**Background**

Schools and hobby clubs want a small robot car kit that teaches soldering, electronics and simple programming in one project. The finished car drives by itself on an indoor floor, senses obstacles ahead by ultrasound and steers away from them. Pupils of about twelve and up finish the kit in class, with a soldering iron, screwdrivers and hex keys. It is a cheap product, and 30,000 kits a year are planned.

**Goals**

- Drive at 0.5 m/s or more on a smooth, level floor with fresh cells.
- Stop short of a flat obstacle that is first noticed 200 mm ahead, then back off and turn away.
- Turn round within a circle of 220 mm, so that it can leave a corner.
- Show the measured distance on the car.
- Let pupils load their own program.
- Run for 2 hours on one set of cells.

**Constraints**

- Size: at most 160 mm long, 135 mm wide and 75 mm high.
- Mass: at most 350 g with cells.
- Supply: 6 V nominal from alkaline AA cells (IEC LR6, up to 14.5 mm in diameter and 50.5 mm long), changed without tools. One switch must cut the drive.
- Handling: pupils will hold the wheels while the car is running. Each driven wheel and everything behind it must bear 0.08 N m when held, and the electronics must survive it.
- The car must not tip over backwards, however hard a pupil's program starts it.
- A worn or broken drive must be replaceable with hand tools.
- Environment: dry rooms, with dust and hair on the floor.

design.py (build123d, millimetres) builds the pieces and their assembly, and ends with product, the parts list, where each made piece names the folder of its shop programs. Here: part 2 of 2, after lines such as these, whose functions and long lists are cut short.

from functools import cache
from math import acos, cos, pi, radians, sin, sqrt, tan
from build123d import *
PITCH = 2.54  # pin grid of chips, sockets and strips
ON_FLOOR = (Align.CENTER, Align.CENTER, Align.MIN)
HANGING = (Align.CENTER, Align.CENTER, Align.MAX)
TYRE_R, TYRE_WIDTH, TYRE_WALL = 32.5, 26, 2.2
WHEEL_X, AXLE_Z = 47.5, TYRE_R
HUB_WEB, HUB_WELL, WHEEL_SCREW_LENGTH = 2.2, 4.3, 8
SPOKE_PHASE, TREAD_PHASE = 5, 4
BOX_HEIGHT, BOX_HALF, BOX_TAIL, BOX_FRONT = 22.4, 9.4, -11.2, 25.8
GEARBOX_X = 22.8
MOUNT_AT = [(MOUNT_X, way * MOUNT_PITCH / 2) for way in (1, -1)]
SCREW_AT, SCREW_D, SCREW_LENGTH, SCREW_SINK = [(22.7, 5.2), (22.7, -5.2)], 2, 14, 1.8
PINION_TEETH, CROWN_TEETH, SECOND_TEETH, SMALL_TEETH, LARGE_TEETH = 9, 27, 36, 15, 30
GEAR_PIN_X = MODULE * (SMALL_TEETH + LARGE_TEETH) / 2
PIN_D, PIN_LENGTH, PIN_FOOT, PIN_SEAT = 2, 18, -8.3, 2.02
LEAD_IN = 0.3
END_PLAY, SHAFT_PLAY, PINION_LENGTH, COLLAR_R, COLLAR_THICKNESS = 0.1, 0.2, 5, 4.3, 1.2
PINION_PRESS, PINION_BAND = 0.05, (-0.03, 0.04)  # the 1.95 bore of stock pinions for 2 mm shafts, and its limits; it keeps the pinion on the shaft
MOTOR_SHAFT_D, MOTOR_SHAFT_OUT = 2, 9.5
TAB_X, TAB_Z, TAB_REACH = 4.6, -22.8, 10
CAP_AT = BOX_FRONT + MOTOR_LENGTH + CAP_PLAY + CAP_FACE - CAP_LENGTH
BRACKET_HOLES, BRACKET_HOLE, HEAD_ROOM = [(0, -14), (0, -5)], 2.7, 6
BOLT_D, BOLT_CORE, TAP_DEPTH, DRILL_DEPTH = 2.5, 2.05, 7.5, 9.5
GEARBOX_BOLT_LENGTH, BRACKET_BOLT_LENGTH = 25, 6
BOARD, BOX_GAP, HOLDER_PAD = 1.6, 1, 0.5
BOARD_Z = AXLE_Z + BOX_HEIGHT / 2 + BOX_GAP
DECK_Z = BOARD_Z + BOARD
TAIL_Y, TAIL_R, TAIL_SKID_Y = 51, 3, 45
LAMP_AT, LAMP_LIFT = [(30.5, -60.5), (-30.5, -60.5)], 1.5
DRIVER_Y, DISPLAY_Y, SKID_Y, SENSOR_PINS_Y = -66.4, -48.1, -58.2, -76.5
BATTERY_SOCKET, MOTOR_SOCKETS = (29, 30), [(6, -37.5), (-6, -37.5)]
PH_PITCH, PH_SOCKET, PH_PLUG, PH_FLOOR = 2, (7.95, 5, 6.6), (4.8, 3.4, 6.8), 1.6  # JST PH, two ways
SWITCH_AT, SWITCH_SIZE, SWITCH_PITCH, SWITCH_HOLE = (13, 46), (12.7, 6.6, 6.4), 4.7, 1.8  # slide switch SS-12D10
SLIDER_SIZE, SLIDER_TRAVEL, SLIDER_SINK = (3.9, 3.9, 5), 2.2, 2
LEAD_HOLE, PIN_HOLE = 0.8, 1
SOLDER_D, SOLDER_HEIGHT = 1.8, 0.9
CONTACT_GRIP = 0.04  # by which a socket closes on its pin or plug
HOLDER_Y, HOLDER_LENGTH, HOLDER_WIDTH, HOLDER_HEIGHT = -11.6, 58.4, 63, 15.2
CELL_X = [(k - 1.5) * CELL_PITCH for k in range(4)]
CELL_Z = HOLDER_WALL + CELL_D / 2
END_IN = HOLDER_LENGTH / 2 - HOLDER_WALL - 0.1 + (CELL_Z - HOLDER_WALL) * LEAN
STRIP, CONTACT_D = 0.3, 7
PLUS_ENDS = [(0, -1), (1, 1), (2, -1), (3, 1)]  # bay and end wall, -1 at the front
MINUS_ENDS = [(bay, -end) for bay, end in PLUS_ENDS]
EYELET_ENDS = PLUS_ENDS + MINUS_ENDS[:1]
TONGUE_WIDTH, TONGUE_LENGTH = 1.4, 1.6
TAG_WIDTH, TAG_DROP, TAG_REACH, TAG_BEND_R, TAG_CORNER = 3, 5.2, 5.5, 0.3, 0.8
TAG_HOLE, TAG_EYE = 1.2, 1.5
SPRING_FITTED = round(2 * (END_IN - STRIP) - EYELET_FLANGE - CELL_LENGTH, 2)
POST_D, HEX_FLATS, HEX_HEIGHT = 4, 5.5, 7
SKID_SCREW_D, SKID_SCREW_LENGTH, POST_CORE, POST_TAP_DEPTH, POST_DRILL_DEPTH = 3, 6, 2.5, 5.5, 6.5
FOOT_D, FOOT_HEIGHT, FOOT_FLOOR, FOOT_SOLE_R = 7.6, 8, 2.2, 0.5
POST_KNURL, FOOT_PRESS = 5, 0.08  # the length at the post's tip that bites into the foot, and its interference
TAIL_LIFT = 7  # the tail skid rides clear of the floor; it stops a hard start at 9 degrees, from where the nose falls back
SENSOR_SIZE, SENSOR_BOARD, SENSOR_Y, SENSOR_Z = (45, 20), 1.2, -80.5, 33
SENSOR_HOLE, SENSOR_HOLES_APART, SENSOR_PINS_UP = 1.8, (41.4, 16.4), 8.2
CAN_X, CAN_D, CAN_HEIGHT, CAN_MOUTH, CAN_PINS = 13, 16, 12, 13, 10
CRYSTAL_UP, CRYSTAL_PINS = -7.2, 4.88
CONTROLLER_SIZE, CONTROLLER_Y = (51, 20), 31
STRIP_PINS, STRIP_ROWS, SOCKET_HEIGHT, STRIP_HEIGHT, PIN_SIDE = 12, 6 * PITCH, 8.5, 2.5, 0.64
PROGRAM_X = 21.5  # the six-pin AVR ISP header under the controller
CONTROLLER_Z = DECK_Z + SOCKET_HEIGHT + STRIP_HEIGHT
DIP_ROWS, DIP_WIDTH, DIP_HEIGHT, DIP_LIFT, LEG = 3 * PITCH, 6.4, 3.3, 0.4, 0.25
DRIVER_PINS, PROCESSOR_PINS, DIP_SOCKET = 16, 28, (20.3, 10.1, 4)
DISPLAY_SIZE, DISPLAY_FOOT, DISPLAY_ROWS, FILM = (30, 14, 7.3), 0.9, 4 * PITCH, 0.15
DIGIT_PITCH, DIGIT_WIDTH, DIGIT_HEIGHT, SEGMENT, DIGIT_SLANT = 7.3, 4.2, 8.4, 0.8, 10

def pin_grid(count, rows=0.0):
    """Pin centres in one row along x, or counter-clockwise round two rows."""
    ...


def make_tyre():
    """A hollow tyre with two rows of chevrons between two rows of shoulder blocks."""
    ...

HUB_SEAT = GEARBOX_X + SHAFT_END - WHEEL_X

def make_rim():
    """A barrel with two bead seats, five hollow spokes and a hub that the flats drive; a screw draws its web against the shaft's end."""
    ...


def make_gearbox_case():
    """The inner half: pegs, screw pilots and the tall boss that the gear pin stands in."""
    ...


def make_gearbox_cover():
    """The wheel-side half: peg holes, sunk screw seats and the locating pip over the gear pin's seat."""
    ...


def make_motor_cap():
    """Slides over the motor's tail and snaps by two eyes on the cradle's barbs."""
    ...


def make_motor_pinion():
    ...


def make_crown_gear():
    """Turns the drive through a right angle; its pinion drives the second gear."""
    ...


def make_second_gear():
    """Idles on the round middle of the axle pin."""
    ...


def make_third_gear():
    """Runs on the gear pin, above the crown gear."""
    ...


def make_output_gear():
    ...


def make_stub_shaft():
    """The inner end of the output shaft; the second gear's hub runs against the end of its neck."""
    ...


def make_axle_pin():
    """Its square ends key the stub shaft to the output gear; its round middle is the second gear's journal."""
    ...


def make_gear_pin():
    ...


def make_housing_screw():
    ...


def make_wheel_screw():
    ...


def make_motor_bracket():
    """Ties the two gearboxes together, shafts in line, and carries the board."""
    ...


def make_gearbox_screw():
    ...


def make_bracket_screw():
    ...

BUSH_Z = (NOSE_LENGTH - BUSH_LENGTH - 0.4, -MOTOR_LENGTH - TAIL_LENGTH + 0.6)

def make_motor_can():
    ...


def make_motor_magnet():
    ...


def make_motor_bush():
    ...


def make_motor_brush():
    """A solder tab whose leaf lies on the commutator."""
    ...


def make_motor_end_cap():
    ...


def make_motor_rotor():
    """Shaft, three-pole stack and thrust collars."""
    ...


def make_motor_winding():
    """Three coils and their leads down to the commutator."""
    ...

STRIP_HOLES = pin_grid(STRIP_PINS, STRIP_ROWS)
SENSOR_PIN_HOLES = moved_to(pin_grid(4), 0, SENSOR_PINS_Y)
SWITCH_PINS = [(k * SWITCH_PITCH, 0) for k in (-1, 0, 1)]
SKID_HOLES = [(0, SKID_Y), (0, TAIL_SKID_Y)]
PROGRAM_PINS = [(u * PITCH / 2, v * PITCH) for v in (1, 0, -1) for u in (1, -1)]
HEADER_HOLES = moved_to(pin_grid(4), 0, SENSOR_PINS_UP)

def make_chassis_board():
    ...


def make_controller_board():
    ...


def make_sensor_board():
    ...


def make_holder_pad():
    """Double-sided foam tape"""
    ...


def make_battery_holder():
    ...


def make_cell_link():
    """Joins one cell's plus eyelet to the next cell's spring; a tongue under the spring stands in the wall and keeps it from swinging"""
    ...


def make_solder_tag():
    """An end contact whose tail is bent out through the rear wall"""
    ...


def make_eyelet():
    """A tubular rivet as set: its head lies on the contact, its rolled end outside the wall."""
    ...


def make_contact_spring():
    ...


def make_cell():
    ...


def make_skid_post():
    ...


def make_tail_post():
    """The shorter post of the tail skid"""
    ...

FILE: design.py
def make_skid_foot():
    r = FOOT_D / 2
    with BuildPart() as foot:
        with BuildSketch(Plane.XZ):
            with BuildLine():
                RadiusArc((FOOT_SOLE_R, 0), (r, r - FOOT_SOLE_R), FOOT_SOLE_R - r)
                TangentArc((r, r - FOOT_SOLE_R), (r - 0.7, FOOT_HEIGHT), tangent=(0, 1))
                Polyline((r - 0.7, FOOT_HEIGHT), (POST_D / 2 + 0.3, FOOT_HEIGHT), ((POST_D - FOOT_PRESS) / 2, FOOT_HEIGHT - 0.5), ((POST_D - FOOT_PRESS) / 2, FOOT_FLOOR), (0, FOOT_FLOOR), (0, 0), (FOOT_SOLE_R, 0))
            make_face()
        revolve(axis=Axis.Z)
    return foot.part


def make_skid_screw():
    with BuildPart() as screw:
        Cylinder(5.5 / 2, SKID_SCREW_D, align=ON_FLOOR)
        Cylinder(SKID_SCREW_D / 2, SKID_SCREW_LENGTH, align=HANGING)
        chamfer(screw.edges().group_by(Axis.Z)[0] + screw.edges().group_by(Axis.Z)[-1], LEAD_IN)
        with BuildSketch(Plane.XY.offset(SKID_SCREW_D)):
            RegularPolygon(2.5 / 2, 6, major_radius=False)
        extrude(amount=-1.6, mode=Mode.SUBTRACT)
    return screw.part


# ---------------------------------------------------------------- bought parts on the boards

def dip_legs(count):
    """The lead frame of a DIP chip; z = 0 is its seating plane."""
    knee = DIP_LIFT + DIP_HEIGHT / 2
    with BuildPart() as legs:
        with BuildSketch(Plane.YZ) as section:
            Rectangle(DIP_ROWS + LEG, knee + LEG, align=(Align.CENTER, Align.MIN))
            fillet(section.vertices().group_by(Axis.Y)[-1], 0.5)
            Rectangle(DIP_ROWS - LEG, knee, align=(Align.CENTER, Align.MIN), mode=Mode.SUBTRACT)
        extrude(amount=count * PITCH / 4, both=True)
        with Locations(*pin_grid(count // 2 + 1)):
            with GridLocations(1, DIP_ROWS, 1, 2):
                Box(PITCH - 1.5, DIP_ROWS - 2, 10, mode=Mode.SUBTRACT)
        with Locations(*[(way * (count * PITCH / 4), 0) for way in (1, -1)]):
            Box(PITCH - 1, 10, 10, mode=Mode.SUBTRACT)
        with Locations(*pin_grid(count // 2, DIP_ROWS)):
            Box(0.5, LEG, 3, align=HANGING)
    return legs.part


def dip_body(count):
    length = count * PITCH / 2 - 0.8
    with BuildPart() as body:
        with BuildSketch(Plane.XY.offset(DIP_LIFT + DIP_HEIGHT / 2)):
            Rectangle(length, DIP_WIDTH)
        extrude(amount=DIP_HEIGHT / 2, both=True, taper=7)
        with Locations((-length / 2, 0, DIP_LIFT + DIP_HEIGHT)):  # the notch at pin 1
            Cylinder(1, 1.2, mode=Mode.SUBTRACT)
        add(dip_legs(count), mode=Mode.SUBTRACT)
    return body.part


def make_driver_chip():
    return dip_body(DRIVER_PINS)


def make_driver_legs():
    return dip_legs(DRIVER_PINS)


def make_processor():
    return dip_body(PROCESSOR_PINS)


def make_processor_legs():
    return dip_legs(PROCESSOR_PINS)


def make_chip_socket():
    length, width, height = DIP_SOCKET
    with BuildPart() as socket:
        Box(length, width, height, align=ON_FLOOR)
        with Locations((0, 0, height)):
            Box(length, width - 5, 1, align=HANGING, mode=Mode.SUBTRACT)
        Box(length - 5, width - 6, height, align=ON_FLOOR, mode=Mode.SUBTRACT)
        with Locations(*pin_grid(DRIVER_PINS // 2, DIP_ROWS)):
            Box(0.6, 0.3, 3, align=HANGING)
            with Locations((0, 0, height)):
                Box(0.5, LEG - CONTACT_GRIP, 3.2, align=HANGING, mode=Mode.SUBTRACT)
    return socket.part


def make_display():
    length, width, height = DISPLAY_SIZE
    with BuildPart() as display:
        Box(length, width, height, align=ON_FLOOR)
        Box(length - 5, width, DISPLAY_FOOT, align=ON_FLOOR, mode=Mode.SUBTRACT)
        Box(length, width - 4, DISPLAY_FOOT, align=ON_FLOOR, mode=Mode.SUBTRACT)
        with Locations(*[(x, y, DISPLAY_FOOT) for x, y in pin_grid(6, DISPLAY_ROWS)]):
            Cylinder(0.3, DISPLAY_FOOT + 3, align=HANGING)
    return display.part


def make_display_mask():
    """The opaque film on the display, with a window for each segment and point."""
    slant, w, h = tan(radians(DIGIT_SLANT)), DIGIT_WIDTH / 2, DIGIT_HEIGHT / 2
    bars = [(0, y, 2 * w - SEGMENT - 0.3, SEGMENT) for y in (-h, 0, h)] + [(x, y, SEGMENT, h - 0.5) for x in (-w, w) for y in (-h / 2, h / 2)]
    with BuildPart() as mask:
        with BuildSketch():
            Rectangle(DISPLAY_SIZE[0] - 0.6, DISPLAY_SIZE[1] - 0.6)
            with GridLocations(DIGIT_PITCH, 1, 4, 1):
                for x, y, a, b in bars:
                    corners = [(x + u * a / 2, y + v * b / 2) for u, v in ((-1, -1), (1, -1), (1, 1), (-1, 1))]
                    Polygon(*[(u + v * slant - 0.2, v) for u, v in corners], align=None, mode=Mode.SUBTRACT)
                with Locations((w + 0.7, -h)):
                    Circle(SEGMENT / 2, mode=Mode.SUBTRACT)
        extrude(amount=FILM)
    return mask.part


def make_lamp():
    with BuildPart() as lamp:
        Cylinder(2.5, 8.6, align=ON_FLOOR)
        fillet(lamp.edges().sort_by(Axis.Z)[-1], 2.4)
        Cylinder(2.9, 1, align=ON_FLOOR)
        with Locations(*pin_grid(2)):
            Box(0.5, 0.5, LAMP_LIFT + BOARD + 1, align=HANGING)
    return lamp.part


def make_transducer():
    """A 40 kHz transducer: can, base, pins, and the piezo disc with its cone."""
    r, mouth = CAN_D / 2, CAN_MOUTH / 2
    with BuildPart() as can:
        with BuildSketch(Plane.XZ) as section:
            Polygon((0, 0), (r, 0), (r, CAN_HEIGHT), (mouth, CAN_HEIGHT), (mouth, CAN_HEIGHT - 0.5), (r - 0.5, CAN_HEIGHT - 0.5), (r - 0.5, 1.5), (2, 1.5), (2, 4), (4.5, 4), (4.5, 4.5),
                    (0.8, 4.5), (3.5, 7), (3.2, 7), (0.5, 5), (0, 5), align=None)
            fillet(section.vertices().group_by(Axis.X)[-1], 0.6)
        revolve(axis=Axis.Z)
        with GridLocations(CAN_PINS, 1, 2, 1):
            Cylinder(0.4, SENSOR_BOARD + 1.5, align=HANGING)
    return can.part


def make_transducer_mesh():
    r, top = CAN_D / 2 - 0.5, CAN_HEIGHT - 0.5
    with BuildPart() as mesh:
        with Locations((0, 0, 1.5)):
            Cylinder(r, top - 1.5, align=ON_FLOOR)
            Cylinder(r - 0.8, top - 1.7, align=ON_FLOOR, mode=Mode.SUBTRACT)
        with Locations(*[(x, y, top) for x in range(-6, 7) for y in range(-6, 7) if x * x + y * y < 38]):
            Box(0.55, 0.55, 1, mode=Mode.SUBTRACT)
    return mesh.part


def make_crystal():
    with BuildPart() as crystal:
        with BuildSketch():
            SlotOverall(10.2, 3.8)
        extrude(amount=3.5)
        fillet(crystal.edges().group_by(Axis.Z)[-1], 0.5)
        with BuildSketch():
            SlotOverall(11, 4.6)
        extrude(amount=0.6)
        with GridLocations(CRYSTAL_PINS, 1, 2, 1):
            Cylinder(0.25, SENSOR_BOARD + 1, align=HANGING)
    return crystal.part


def pin_bar(count):
    """The moulded bar of a 2.54 mm pin strip."""
    with BuildPart() as bar:
        Box(count * PITCH, PITCH, STRIP_HEIGHT, align=ON_FLOOR)
        with Locations(*pin_grid(count)):
            Box(PIN_SIDE, PIN_SIDE, STRIP_HEIGHT, align=ON_FLOOR, mode=Mode.SUBTRACT)
    return bar.part


def make_sensor_header():
    return pin_bar(4)


def make_sensor_pin():
    """A right-angle pin; z = 0 is the chassis board's underside."""
    drop, reach = BOARD_Z - SENSOR_Z - SENSOR_PINS_UP, SENSOR_PINS_Y - SENSOR_Y + 1
    with BuildPart() as pin:
        with Locations((0, 0, -drop - PIN_SIDE / 2)):
            Box(PIN_SIDE, PIN_SIDE, drop + BOARD + 1.4, align=ON_FLOOR)
        with Locations((0, 0, -drop)):
            Box(PIN_SIDE, reach, PIN_SIDE, align=(Align.CENTER, Align.MAX, Align.CENTER))
    return pin.part


def make_pin_strip():
    return pin_bar(STRIP_PINS)


def make_strip_pin():
    with BuildPart() as pin:
        with Locations((0, 0, -6)):
            Box(PIN_SIDE, PIN_SIDE, 6 + STRIP_HEIGHT + BOARD + 0.5, align=ON_FLOOR)
    return pin.part


def make_pin_socket():
    with BuildPart() as socket:
        Box(STRIP_PINS * PITCH + 0.4, PITCH, SOCKET_HEIGHT, align=ON_FLOOR)
        with Locations(*pin_grid(STRIP_PINS)):
            Box(0.7, 0.4, 3, align=HANGING)
            with Locations((0, 0, SOCKET_HEIGHT)):
                Box(PIN_SIDE, PIN_SIDE - CONTACT_GRIP, 6.5, align=HANGING, mode=Mode.SUBTRACT)
    return socket.part


def make_program_header():
    """Two rows of three pins; the tails go up through the board, which lies on z = 0"""
    with BuildPart() as header:
        Box(2 * PITCH, 3 * PITCH, STRIP_HEIGHT, align=HANGING)
        with Locations(*[(x, y, BOARD + 0.5) for x, y in PROGRAM_PINS]):
            Box(PIN_SIDE, PIN_SIDE, 6 + STRIP_HEIGHT + BOARD + 0.5, align=HANGING)
    return header.part


def make_solder_joint():
    """The fillet round a header's pin."""
    with BuildPart() as joint:
        Cone(SOLDER_D / 2, PIN_HOLE / 2, SOLDER_HEIGHT, align=ON_FLOOR)
        Box(PIN_SIDE, PIN_SIDE, SOLDER_HEIGHT, align=ON_FLOOR, mode=Mode.SUBTRACT)
    return joint.part


def make_master_switch():
    """The case and terminals of the slide switch"""
    with BuildPart() as switch:
        Box(*SWITCH_SIZE, align=ON_FLOOR)
        with Locations((0, 0, SWITCH_SIZE[2])):
            Box(SLIDER_SIZE[0] + SLIDER_TRAVEL, SLIDER_SIZE[1], SLIDER_SINK, align=HANGING, mode=Mode.SUBTRACT)
        with Locations(*SWITCH_PINS):
            Box(0.8, 1.3, BOARD + 2, align=HANGING)
    return switch.part


def make_switch_slider():
    """z = 0 is the top of the switch's case"""
    length, width, height = SLIDER_SIZE
    with BuildPart() as slider:
        with Locations((0, 0, -SLIDER_SINK)):
            Box(length, width, SLIDER_SINK + height, align=ON_FLOOR)
        chamfer(slider.edges().group_by(Axis.Z)[-1], LEAD_IN)
    return slider.part


def make_lead_plug():
    """A keyed two-way plug; the leads enter at its flange."""
    length, width, height = PH_PLUG
    with BuildPart() as plug:
        Box(length, width, height, align=ON_FLOOR)
        chamfer(plug.edges().group_by(Axis.Z)[0], LEAD_IN)
        with Locations((0, width / 2, 1)):
            Box(1.6, 1.4, height - 1, align=ON_FLOOR)
        with Locations((0, 0, height)):
            Box(length + 1, width + 1, 1, align=HANGING)
            with GridLocations(PH_PITCH, 1, 2, 1):
                Box(1.4, 1.4, 1.5, align=HANGING, mode=Mode.SUBTRACT)
    return plug.part


def make_lead_socket():
    length, width, height = PH_SOCKET
    with BuildPart() as socket:
        Box(length, width, height, align=ON_FLOOR)
        with Locations((0, 0, PH_FLOOR)):
            Box(PH_PLUG[0] - CONTACT_GRIP, PH_PLUG[1], height, align=ON_FLOOR, mode=Mode.SUBTRACT)
            with Locations((0, width / 2)):  # keyway
                Box(1.8, width, height, align=ON_FLOOR, mode=Mode.SUBTRACT)
    return socket.part


# ---------------------------------------------------------------- assembly

if __name__ == "__main__":
    SIDES = {1: 1, 2: -1}  # copy 1 is the car's left, at +x
    boxes = [Plane((way * GEARBOX_X, 0, AXLE_Z), x_dir=(0, -1, 0), z_dir=(way, 0, 0)).location for way in SIDES.values()]
    motors = [box * Plane((BOX_FRONT, 0, 0), x_dir=(0, 1, 0), z_dir=(-1, 0, 0)).location for box in boxes]
    caps = [box * Plane((CAP_AT, 0, 0), x_dir=(0, 1, 0), z_dir=(1, 0, 0)).location for box in boxes]
    wheels = [box * Pos(0, 0, WHEEL_X - GEARBOX_X) for box in boxes]
    over = Rot(180, 0, 0)
    sensor = Plane((0, SENSOR_Y, SENSOR_Z), x_dir=(-1, 0, 0), z_dir=(0, 1, 0)).location
    holder = Pos(0, HOLDER_Y, DECK_Z + HOLDER_PAD)
    controller = Pos(0, CONTROLLER_Y, CONTROLLER_Z)
    driver = Pos(0, DRIVER_Y, DECK_Z + DIP_SOCKET[2]) * Rot(0, 0, 180)
    sockets = [*[Pos(x, y, BOARD_Z) * over for x, y in MOTOR_SOCKETS], Pos(*BATTERY_SOCKET, DECK_Z) * Rot(0, 0, -90)]
    strip_rows = (-STRIP_ROWS / 2, STRIP_ROWS / 2)
    soldered = [*[Pos(x, y, DECK_Z) for x, y in SENSOR_PIN_HOLES], *[sensor * Pos(x, y) * over for x, y in HEADER_HOLES]]

    def contact(bay, end, proud=0.0):
        """A place on an end wall's inner face, z pointing into the bay; end is -1 at the front."""
        return holder * Plane((CELL_X[bay], end * (END_IN - proud), CELL_Z), x_dir=(end, 0, 0), z_dir=(0, -end, 0)).location

    case, cover, cap, screw = make_gearbox_case(), make_gearbox_cover(), make_motor_cap(), make_housing_screw()
    pinion, crown, second, third = make_motor_pinion(), make_crown_gear(), make_second_gear(), make_third_gear()
    output, stub, axle_pin, gear_pin = make_output_gear(), make_stub_shaft(), make_axle_pin(), make_gear_pin()
    can, magnet, bush, brush = make_motor_can(), make_motor_magnet(), make_motor_bush(), make_motor_brush()
    end_cap, rotor, winding = make_motor_end_cap(), make_motor_rotor(), make_motor_winding()
    rim, tyre, lamp = make_rim(), make_tyre(), make_lamp()
    wheel_screw, gearbox_screw, bracket_screw = make_wheel_screw(), make_gearbox_screw(), make_bracket_screw()
    link, tag, eyelet, spring, cell = make_cell_link(), make_solder_tag(), make_eyelet(), make_contact_spring(), make_cell()
    transducer, mesh, sensor_pin = make_transducer(), make_transducer_mesh(), make_sensor_pin()
    pin_socket, pin_strip, strip_pin = make_pin_socket(), make_pin_strip(), make_strip_pin()
    lead_socket, lead_plug, solder_joint = make_lead_socket(), make_lead_plug(), make_solder_joint()
    skid_screw, skid_foot = make_skid_screw(), make_skid_foot()

    assembly = Compound(children=[
        Pos(0, 0, BOARD_Z) * make_chassis_board(),  # Chassis board-1
        Pos(0, SKID_Y, BOARD_Z) * make_skid_post(),  # Skid post-1
        Pos(0, TAIL_SKID_Y, BOARD_Z) * make_tail_post(),  # Tail post-1
        *[Pos(x, y, DECK_Z) * skid_screw for x, y in SKID_HOLES],  # Skid screw
        *[Pos(x, y, z) * skid_foot for (x, y), z in zip(SKID_HOLES, (0, TAIL_LIFT))],  # Skid foot
        Pos(*SWITCH_AT, DECK_Z) * make_master_switch(),  # Master switch-1
        Pos(*SWITCH_AT, DECK_Z) * Pos(-SLIDER_TRAVEL / 2, 0, SWITCH_SIZE[2]) * make_switch_slider(),  # Switch slider-1
        Pos(0, DRIVER_Y, DECK_Z) * make_chip_socket(),  # Chip socket-1
        driver * make_driver_chip(),  # Driver chip-1
        driver * make_driver_legs(),  # Driver legs-1
        Pos(0, DISPLAY_Y, DECK_Z) * make_display(),  # Display-1
        Pos(0, DISPLAY_Y, DECK_Z + DISPLAY_SIZE[2]) * make_display_mask(),  # Display mask-1
        *[Pos(x, y, DECK_Z + LAMP_LIFT) * lamp for x, y in LAMP_AT],  # Lamp
        *[Pos(0, CONTROLLER_Y + y, DECK_Z) * pin_socket for y in strip_rows],  # Pin socket
        *[place * lead_socket for place in sockets],  # Lead socket
        *[place * Pos(0, 0, PH_FLOOR) * lead_plug for place in sockets],  # Lead plug
        controller * make_controller_board(),  # Controller board-1
        controller * Pos(0, 0, BOARD) * make_processor(),  # Processor-1
        controller * Pos(0, 0, BOARD) * make_processor_legs(),  # Processor legs-1
        *[controller * Pos(0, y, -STRIP_HEIGHT) * pin_strip for y in strip_rows],  # Pin strip
        *[controller * Pos(x, y, -STRIP_HEIGHT) * strip_pin for x, y in STRIP_HOLES],  # Strip pin
        controller * Pos(PROGRAM_X, 0) * make_program_header(),  # Program header-1
        sensor * make_sensor_board(),  # Sensor board-1
        *[sensor * Pos(x, 0) * over * transducer for x in (CAN_X, -CAN_X)],  # Transducer
        *[sensor * Pos(x, 0) * over * mesh for x in (CAN_X, -CAN_X)],  # Transducer mesh
        sensor * Pos(0, CRYSTAL_UP) * over * make_crystal(),  # Crystal-1
        Pos(0, SENSOR_PINS_Y, BOARD_Z - STRIP_HEIGHT) * make_sensor_header(),  # Sensor header-1
        *[Pos(x, y, BOARD_Z) * sensor_pin for x, y in SENSOR_PIN_HOLES],  # Sensor pin
        *[place * solder_joint for place in soldered],  # Solder joint
        Pos(0, HOLDER_Y, DECK_Z) * make_holder_pad(),  # Holder pad-1
        holder * make_battery_holder(),  # Battery holder-1
        *[contact(bay, end) * Rot(0, 0, 90 - 90 * end) * link for bay, end in PLUS_ENDS[:3]],  # Cell link
        *[contact(bay, 1) * tag for bay in (3, 0)],  # Solder tag
        *[contact(bay, end, STRIP) * eyelet for bay, end in EYELET_ENDS],  # Eyelet
        *[contact(bay, end, STRIP) * spring for bay, end in MINUS_ENDS],  # Contact spring
        *[contact(bay, end, STRIP + SPRING_FITTED) * cell for bay, end in MINUS_ENDS],  # Cell
        Pos(0, 0, AXLE_Z) * make_motor_bracket(),  # Motor bracket-1
        *[Pos(x, y, DECK_Z) * bracket_screw for x, y in BRACKET_HOLES],  # Bracket screw
        *[box * Pos(x, y, BOX_HALF) * gearbox_screw for box in boxes for x, y in MOUNT_AT],  # Gearbox screw
        *[box * over * case for box in boxes],  # Gearbox case
        *[box * cover for box in boxes],  # Gearbox cover
        *[box * Pos(x, y, BOX_HALF - SCREW_SINK) * screw for box in boxes for x, y in SCREW_AT],  # Housing screw
        *[box * Pos(GEAR_PIN_X, 0, PIN_FOOT) * gear_pin for box in boxes],  # Gear pin
        *[box * Pos(GEAR_PIN_X, 0) * crown for box in boxes],  # Crown gear
        *[box * second for box in boxes],  # Second gear
        *[box * Pos(GEAR_PIN_X, 0) * third for box in boxes],  # Third gear
        *[box * output for box in boxes],  # Output gear
        *[box * axle_pin for box in boxes],  # Axle pin
        *[box * over * stub for box in boxes],  # Stub shaft
        *[motor * can for motor in motors],  # Motor can
        *[motor * Rot(0, 0, turn) * magnet for motor in motors for turn in (0, 180)],  # Motor magnet
        *[motor * Pos(0, 0, z) * bush for motor in motors for z in BUSH_Z],  # Motor bush
        *[motor * end_cap for motor in motors],  # Motor end cap
        *[motor * Pos(0, 0, TAB_Z) * Rot(0, turn, 0) * Pos(0, 0, -TAB_Z) * brush for motor in motors for turn in (0, 180)],  # Motor brush
        *[motor * rotor for motor in motors],  # Motor rotor
        *[motor * winding for motor in motors],  # Motor winding
        *[motor * Pos(0, 0, MOTOR_SHAFT_OUT - PINION_LENGTH) * pinion for motor in motors],  # Motor pinion
        *[place * cap for place in caps],  # Motor cap
        *[wheel * rim for wheel in wheels],  # Rim
        *[wheel * Rot(0, 0, TREAD_PHASE) * tyre for wheel in wheels],  # Tyre
        *[wheel * Pos(0, 0, HUB_SEAT + HUB_WEB) * wheel_screw for wheel in wheels],  # Wheel screw
    ])

    def copies(piece, count, side=1):
        """The names of a piece's copies, or of those on one side of the car."""
        return [f"{piece}-{(side - 1) * count + k + 1}" for k in range(count)]

    def made(name, material, finish, **more):
        return {name: {"folder": name.lower().replace(" ", "_"), "material": material, "finish": finish, **more}}

    def unit(bought, *parts):
        return {name: {"bought": bought, "material": material, "finish": finish, "grams": grams} for name, material, finish, grams in parts}

    def put(*names, way, travel=30):
        return {"put": list(names), "from": list(way), "travel": travel}

    def lead(finish, *points):
        return {"d": 1.2, "finish": finish, "through": [["chassis", list(at), list(way)] for at, way in points]}

    UP, DOWN, FRONT, REAR = (0, 0, 1), (0, 0, -1), (0, -1, 0), (0, 1, 0)
    YELLOW, IVORY, RED, BLACK = "#e0b414 plastic", "#f2efe6 plastic", "red plastic", "black plastic"
    PLUGGED = PH_FLOOR + PH_PLUG[2]
    NAMES = {1: "left", 2: "right"}
    MOTOR_PARTS = (("Motor can", 1), ("Motor magnet", 2), ("Motor bush", 2), ("Motor end cap", 1), ("Motor brush", 2), ("Motor rotor", 1), ("Motor winding", 1))
    bodies, joins, joints, couples, drives, gear_motors, wheel_steps, cables = {"chassis": ["Chassis board-1"]}, [], [], [], [], [], [], []
    # Pressed together at the factory: the skids with their feet, and the motors with their pinions
    pressed = [{"group": f"{name} skid", "steps": [{"put": [post]}, put(foot, way=DOWN)]} for name, post, foot in (("nose", "Skid post-1", "Skid foot-1"), ("tail", "Tail post-1", "Skid foot-2"))]

    # Supply rails
    #   VBAT  6 V from four AA cells, by a keyed 2 A plug, through the resettable fuse F1 (holds 1.1 A, trips at 1.95 A) and the 3 A master switch SW1, which is the stop and cuts the drives;
    #         0.4 A running, 0.93 A at the rated torque, 1.3 A with both motors stalled; with the cells the wrong way round, the diode D3 trips the fuse
    #   +3V3  from the 0.4 A low-dropout regulator on the chassis board, 0.07 A: controller, sensor, display with its driver, and lamps, all of which work from 3 V;
    #         with spent cells (1.15 V each, 1.5 ohm with springs and fuse) VBAT is 4.4 V running and 3.5 V at a full start, so the rail holds
    # Loads and inputs
    #   left and right motor   DRV8847 MOSFET bridges 1 and 2 on VBAT (2.7 to 18 V, 1 A each, 1 ohm, current limit and thermal cut-out; it brakes by shorting them),
    #                          by two 0.2 mm2 leads and a keyed plug each, with 100 nF across them; a motor takes 0.43 A at its rated torque, 0.6 to 0.7 A stalled, 0.9 A at a full 6 V,
    #                          and the chip, under the board, takes 0.37 W at the rated torque (65 C) and 0.7 to 1 W in a double stall (135 C of its 150, were it never cut)
    #   bridge inputs          controller PD5, PD6, PB1 and PB2, pulsed: it ramps each start and reversal over 0.3 s, so that the nose stays down;
    #                          PD4 wakes the bridges, PD1 halves their current limit, and PD2 reads their fault line
    #   stall                  controller PC2 and PC3 read the 0.15 ohm shunt of each bridge, and stop the motors after 0.5 s over 0.45 A
    #   sensor                 controller PC4 (trigger) and PC5 (echo), by its four-pin header
    #   display                segments from the 74HC595 on PB3 to PB5, digits on PB7, PC1, PC0 and PB0, by the two pin strips
    #   lamps, setting button  controller PD3 and PD7; PB6
    #   program                by the six-pin ISP header under the controller, which is unplugged from the car for it
    for k, way in SIDES.items():
        side, out, x = NAMES[k], (way, 0, 0), way * GEARBOX_X
        bodies |= {
            f"{side} wheel": [f"{name}-{k}" for name in ("Rim", "Tyre", "Wheel screw", "Output gear", "Axle pin", "Stub shaft")],
            f"{side} third gear": [f"Third gear-{k}"],
            f"{side} second gear": [f"Second gear-{k}"],
            f"{side} crown gear": [f"Crown gear-{k}"],
            f"{side} rotor": [f"Motor rotor-{k}", f"Motor winding-{k}", f"Motor pinion-{k}"],
        }
        joins += [[f"{a}-{k}", f"{b}-{k}", how] for a, b, how in (
            ("Axle pin", "Output gear", "press"), ("Axle pin", "Stub shaft", "press"), ("Rim", "Output gear", "press"), ("Gearbox case", "Gearbox cover", "press"),
            ("Motor pinion", "Motor rotor", "press"), ("Motor cap", "Gearbox case", "snap"), ("Motor cap", "Gearbox cover", "snap"))]
        joins.append([f"Tyre-{k}", f"Rim-{k}", "snap"])  # stretched over the lips, it grips the seats by its own tension
        for name, y, axis in (("wheel", 0, (1, 0, 0)), ("third gear", -GEAR_PIN_X, (1, 0, 0)), ("second gear", 0, (1, 0, 0)), ("crown gear", -GEAR_PIN_X, (1, 0, 0)), ("rotor", -BOX_FRONT, FRONT)):
            joints.append({"name": f"{side} {name}", "type": "hinge", "on": "chassis", "moves": f"{side} {name}", "at": [x, y, AXLE_Z], "axis": list(axis)})
        for follows, drive, ratio, a, b in (
                ("third gear", "wheel", -LARGE_TEETH / SMALL_TEETH, "Third gear", "Output gear"),
                ("second gear", "third gear", -LARGE_TEETH / SMALL_TEETH, "Second gear", "Third gear"),
                ("crown gear", "second gear", -SECOND_TEETH / PINION_TEETH, "Crown gear", "Second gear"),
                ("rotor", "crown gear", way * CROWN_TEETH / PINION_TEETH, "Motor pinion", "Crown gear")):
            couples.append({"follows": f"{side} {follows}", "drive": f"{side} {drive}", "ratio": ratio, "between": [f"{a}-{k}", f"{b}-{k}"]})
        # The gear motor's rating at 6 V: 9,600 rpm and 2.5 mN m at stall, through 48:1 at 66%.
        # The drop in cells and driver leaves about 0.55 m/s on the floor, and two thirds of that torque in a double stall
        drives.append({"joint": f"{side} wheel", "by": [f"Motor can-{k}", f"Motor rotor-{k}"], "rated": 0.03, "peak": 0.08, "speed": 1200, "brake": False})
        pressed.append({"group": f"{side} motor", "steps": [{"put": [name for part, count in MOTOR_PARTS for name in copies(part, count, k)]}, put(f"Motor pinion-{k}", way=REAR, travel=10)]})
        gear_motors += [
            {"group": f"{side} gear motor", "steps": [
                {"put": [f"Gearbox case-{k}"]},
                *[put(f"{name}-{k}", way=out, travel=40) for name in ("Gear pin", "Stub shaft", "Axle pin", "Crown gear", "Second gear", "Third gear", "Output gear", "Gearbox cover")],
                put(*copies("Housing screw", 2, k), way=out, travel=20), put(f"@{side} motor", way=FRONT), put(f"Motor cap-{k}", way=FRONT)]},
            put(f"@{side} gear motor", way=DOWN), put(*copies("Gearbox screw", 2, k), way=out)]
        wheel_steps += [{"group": f"{side} wheel", "steps": [{"put": [f"Rim-{k}"]}, put(f"Tyre-{k}", way=out)]}, put(f"@{side} wheel", way=out), put(f"Wheel screw-{k}", way=out)]
        (socket_x, socket_y), tab_x, tab_y = MOTOR_SOCKETS[k - 1], way * (GEARBOX_X - TAB_REACH + 0.6), TAB_Z - BOX_FRONT
        inner, outer = [(socket_x + pin * way * PH_PITCH / 2, socket_y, BOARD_Z - PLUGGED) for pin in (-1, 1)]
        cables += [
            lead(RED, ((tab_x, tab_y, AXLE_Z + TAB_X), (-way * 0.7, -0.1, -0.7)), ((way * 8.5, tab_y, AXLE_Z - 1), (-way * 0.85, 0.3, -0.4)), ((way * 5.3, tab_y + 6, AXLE_Z - 1.5), (-way * 0.2, 0.9, 0.35)), (inner, UP)),
            lead(BLACK, ((tab_x, tab_y, AXLE_Z - TAB_X), (-way * 0.35, 0.93, 0)), ((way * 9.5, tab_y + 8, AXLE_Z - 3), (-way * 0.5, 0.7, 0.5)), (outer, UP))]
    tag_y, tag_z = HOLDER_Y + END_IN + TAG_REACH - TAG_EYE, DECK_Z + HOLDER_PAD + CELL_Z - TAG_DROP + STRIP / 2
    (socket_x, socket_y), lane_y, crest = BATTERY_SOCKET, HOLDER_Y + HOLDER_LENGTH / 2 + 2, DECK_Z + PLUGGED + 4
    plus, minus = [(socket_x, socket_y + pin * PH_PITCH / 2, DECK_Z + PLUGGED) for pin in (-1, 1)]
    cables += [
        lead(RED, ((CELL_X[3], tag_y, tag_z), (0.7, 0, 0.7)), ((socket_x - 1, tag_y + 1.5, crest - 4), (0.4, 0.35, 0.85)), ((socket_x, socket_y - 5, crest), REAR), (plus, DOWN)),
        lead(BLACK, ((CELL_X[0], tag_y, tag_z), (0.7, -0.2, 0.7)), ((-12, lane_y, tag_z + 3), (1, 0, 0)), ((18, lane_y, tag_z + 3), (1, 0, 0)), ((socket_x - 2, lane_y, crest - 1.5), (0.7, 0.2, 0.7)),
             ((socket_x, socket_y - 5, crest + 2), REAR), (minus, DOWN))]

    joins += [[name, "Chassis board-1", "solder"] for name in ("Chip socket-1", "Display-1", "Master switch-1", *copies("Solder joint", 4), *copies("Lamp", 2), *copies("Pin socket", 2), *copies("Lead socket", 3), *copies("Sensor pin", 4))]
    joins += [[f"Lead plug-{k}", f"Lead socket-{k}", "press"] for k in (1, 2, 3)]
    joins += [[name, "Sensor board-1", "solder"] for name in (*copies("Transducer", 2), "Crystal-1", *copies("Sensor pin", 4), *copies("Solder joint", 4, 2))]
    joins += [[name, "Controller board-1", "solder"] for name in ("Processor legs-1", "Program header-1", *copies("Strip pin", 2 * STRIP_PINS))]
    joins += [[name, f"Pin socket-{k}", "press"] for k in (1, 2) for name in copies("Strip pin", STRIP_PINS, k)]
    joins += [["Driver legs-1", "Chip socket-1", "press"], ["Skid foot-1", "Skid post-1", "press"], ["Skid foot-2", "Tail post-1", "press"]]
    joins += [["Holder pad-1", "Chassis board-1", "glue"], ["Holder pad-1", "Battery holder-1", "glue"]]
    joins += [[name, "Battery holder-1", "stake"] for name in copies("Eyelet", 5)]
    joins += [[name, "Battery holder-1", "rests"] for name in copies("Cell", 4)]  # each is clamped end to end in its bay by its spring
    spring_seats = list(zip(copies("Contact spring", 4), ("Solder tag-2", *copies("Cell link", 3)), MINUS_ENDS))
    joins += [[name, seat, "solder"] for name, seat, _ in spring_seats]
    # The springs are soldered on before the contacts meet the plastic holder; each contact is lowered into its bay and pushed against the wall.
    sprung_contacts = [step for name, seat, (bay, end) in spring_seats for step in (
        {"group": f"contact {bay + 1}", "steps": [{"put": [seat]}, put(name, way=(0, -end, 0), travel=10)]},
        {"put": [f"@contact {bay + 1}"], "path": [[0, -end * (TAG_REACH + 1 if "tag" in seat else TONGUE_LENGTH + 1), 0], [0, 0, HOLDER_HEIGHT]]})]
    post_thread = [{"male": False, "d": SKID_SCREW_D, "pitch": 0.5, "from": [0, 0, 0], "to": [0, 0, -POST_TAP_DEPTH]}]

    product = {
        "name": "Ultrasonic obstacle-avoiding robot car kit",
        "yearly": 30000,
        "pieces": {
            **made("Chassis board", "FR4", "#b01c2e plastic"), **made("Controller board", "FR4", "#14789e plastic"), **made("Sensor board", "FR4", "#17468f plastic"),
            **made("Tyre", "rubber NR", "black rubber"), **made("Rim", "ABS", YELLOW),
            **made("Gearbox case", "ABS", YELLOW), **made("Gearbox cover", "ABS", YELLOW), **made("Motor cap", "ABS", YELLOW),
            **made("Motor pinion", "acetal (POM)", IVORY), **made("Crown gear", "acetal (POM)", IVORY), **made("Second gear", "acetal (POM)", IVORY),
            **made("Third gear", "acetal (POM)", IVORY), **made("Output gear", "acetal (POM)", IVORY), **made("Stub shaft", "acetal (POM)", IVORY),
            **made("Axle pin", "steel C45", "nickel"), **made("Motor bracket", "aluminium 6061-T6", "aluminium"),
            **made("Battery holder", "ABS", BLACK), **made("Cell link", "brass C260", "nickel"), **made("Solder tag", "brass C260", "nickel"),
            **made("Contact spring", "spring steel", "nickel"),
            **made("Holder pad", "foam", "black foam"),
            **made("Skid post", "bolt steel 23MnB4", "zinc steel", threads=post_thread), **made("Tail post", "bolt steel 23MnB4", "zinc steel", threads=post_thread),
            **made("Skid foot", "PA6", BLACK),
            "Skid screw": {"bought": f"ISO4762 M{SKID_SCREW_D}x{SKID_SCREW_LENGTH}", "finish": "zinc steel"},  # with a nylon locking patch
            "Housing screw": {"bought": f"TAPPING {SCREW_D}x{SCREW_LENGTH}"},
            "Wheel screw": {"bought": f"TAPPING {SCREW_D}x{WHEEL_SCREW_LENGTH}"},
            "Gearbox screw": {"bought": f"ISO7380 M{BOLT_D}x{GEARBOX_BOLT_LENGTH}", "finish": "zinc steel"},  # with a nylon locking patch
            "Bracket screw": {"bought": f"ISO7380 M{BOLT_D}x{BRACKET_BOLT_LENGTH}", "finish": "zinc steel"},  # with a nylon locking patch
            "Gear pin": {"bought": f"ISO2338 {PIN_D}x{PIN_LENGTH}"},
            "Eyelet": {"bought": "tubular rivet DIN 7340 2.5 x 3.5", "material": "brass", "finish": "brass", "grams": 0.09, "set": True},
            "Cell": {"bought": "CELL AA", "finish": "#1c1c1e paint", "grams": 23},
            "Lamp": {"bought": "red LED lamp 5 mm, 2 V 20 mA", "material": "epoxy", "finish": "#d8202a plastic", "grams": 0.3},
            "Crystal": {"bought": "quartz crystal HC-49S 4 MHz", "material": "steel", "finish": "nickel", "grams": 0.5},
            "Chip socket": {"bought": "DIP-16 socket", "material": "PBT", "finish": BLACK, "grams": 0.8},

            "Lead socket": {"bought": "JST B2B-PH-SM4-TB socket, 2 A", "material": "PA6", "finish": IVORY, "grams": 0.25},
            "Lead plug": {"bought": "JST PHR-2 plug with crimp contacts, 2 A", "material": "PA6", "finish": IVORY, "grams": 0.15},
            "Pin socket": {"bought": "socket strip 1 x 12, 2.54 mm", "material": "PBT", "finish": BLACK, "grams": 1},
            "Program header": {"bought": "pin header 2 x 3, 2.54 mm", "material": "PBT", "finish": BLACK, "grams": 0.4},
            "Solder joint": {"bought": "lead-free solder Sn99.3Cu0.7", "material": "tin", "finish": "tin", "grams": 0.01},
            **unit("slide switch SS-12D10, SPDT, 3 A", ("Master switch", "steel", "nickel", 1.5), ("Switch slider", "PA6", BLACK, 0.15)),
            **unit("brushed DC motor size 130, 6 V 1 W, D-cut shaft",
                   ("Motor can", "steel", "zinc steel", 5.5), ("Motor magnet", "ferrite", "dark grey paint", 2.2), ("Motor bush", "bronze", "bronze", 0.15), ("Motor end cap", "PA6", BLACK, 0.8),
                   ("Motor brush", "phosphor bronze", "brass", 0.05), ("Motor rotor", "steel", "steel", 4.3), ("Motor winding", "copper", "copper", 1.6)),
            **unit("74HC595 shift register, DIP-16", ("Driver chip", "epoxy", BLACK, 0.7), ("Driver legs", "copper", "tin", 0.35)),
            **unit("ATmega328P microcontroller, DIP-28", ("Processor", "epoxy", BLACK, 1.3), ("Processor legs", "copper", "tin", 0.65)),
            **unit("four-digit 0.36 inch LED display 3641AS", ("Display", "epoxy", "#e6dfe0 plastic", 3.3), ("Display mask", "PET", BLACK, 0.06)),
            **unit("ultrasonic transducer 16 mm, 40 kHz", ("Transducer", "aluminium", "aluminium", 1.6), ("Transducer mesh", "steel", "blackened steel", 0.4)),
            **unit("right-angle pin header 1 x 4, 2.54 mm", ("Sensor header", "PBT", BLACK, 0.1), ("Sensor pin", "brass", "tin", 0.04)),
            **unit("pin header 1 x 12, 2.54 mm", ("Pin strip", "PBT", BLACK, 0.3), ("Strip pin", "brass", "tin", 0.04)),
        },
        "bodies": bodies,
        "joins": joins,
        "joints": joints,
        "couples": couples,
        "drives": drives,
        "rolls": {"along": list(FRONT), "wheels": [["left wheel", "Tyre-1"], ["right wheel", "Tyre-2"]]},
        "springs": [{"copy": name, "from": ["chassis", list(contact(*at, STRIP).position)], "to": ["chassis", list(contact(*at, STRIP + SPRING_FITTED).position)]}
                    for name, at in zip(copies("Contact spring", 4), MINUS_ENDS)],
        "cables": cables,
        "tolerances": {"Motor pinion": {"features": [{"at": [0, -(MOTOR_SHAFT_D - PINION_PRESS) / 2, PINION_LENGTH / 2], "size": list(PINION_BAND)}]}},
        "order": [
            {"put": ["Chassis board-1"]},
            *pressed,
            put("Lead socket-1", "Lead socket-2", way=DOWN), put("Lead socket-3", way=UP),
            put("Master switch-1", "Switch slider-1", way=UP),
            put("Chip socket-1", *copies("Lamp", 2), *copies("Pin socket", 2), way=UP), put("Display-1", "Display mask-1", way=UP),
            {"group": "sensor", "steps": [
                {"put": ["Sensor board-1"]}, put("Crystal-1", way=FRONT), put("Transducer-1", "Transducer mesh-1", way=FRONT), put("Transducer-2", "Transducer mesh-2", way=FRONT),
                put("Sensor header-1", *copies("Sensor pin", 4), way=REAR), put(*copies("Solder joint", 4, 2), way=FRONT)]},
            put("@sensor", way=DOWN), put(*copies("Solder joint", 4), way=UP),
            put("@nose skid", way=DOWN), put("@tail skid", way=DOWN), put(*copies("Skid screw", 2), way=UP),
            {"group": "holder", "steps": [
                {"put": ["Battery holder-1"]}, *sprung_contacts, put("Solder tag-1", way=FRONT, travel=10),
                put("Eyelet-1", "Eyelet-3", way=REAR, travel=10), put("Eyelet-2", "Eyelet-4", "Eyelet-5", way=FRONT, travel=10),
                put("Holder pad-1", way=DOWN, travel=10)]},
            put("Motor bracket-1", way=DOWN), put(*copies("Bracket screw", 2), way=UP),
            put("@holder", way=UP),
            *gear_motors, put("Lead plug-1", "Lead plug-2", way=DOWN), put("Lead plug-3", way=UP), *wheel_steps,
            put("Driver chip-1", "Driver legs-1", way=UP),
            {"group": "controller", "steps": [
                {"put": ["Controller board-1"]}, put("Processor-1", "Processor legs-1", way=UP), put("Program header-1", way=DOWN),
                *[put(f"Pin strip-{k}", *copies("Strip pin", STRIP_PINS, k), way=DOWN) for k in (1, 2)]]},
            put("@controller", way=UP), put(*copies("Cell", 4), way=UP),
        ],
        "show": [
            {"light": True, "seconds": 0.5},
            {"move": {"roll": 240}, "seconds": 2},
            {"move": {"roll": 100}, "seconds": 1.5},
            {"move": {"roll": 300}, "seconds": 2},
        ],
        # The mass is an estimate from the masses of like parts, with cells. The run ends at 1.15 V a cell, where a full start still leaves the logic its 3.3 V.
        "spec": {"grams": 295, "volts": 6, "watts": 2.4, "run_hours": 2, "size": [2 * WHEEL_X + TYRE_WIDTH, TAIL_Y - SENSOR_Y + CAN_HEIGHT, 2 * TYRE_R],
                 "loads": [{"joint": f"{side} wheel", "newton_metres": 0.08} for side in NAMES.values()]},
    }
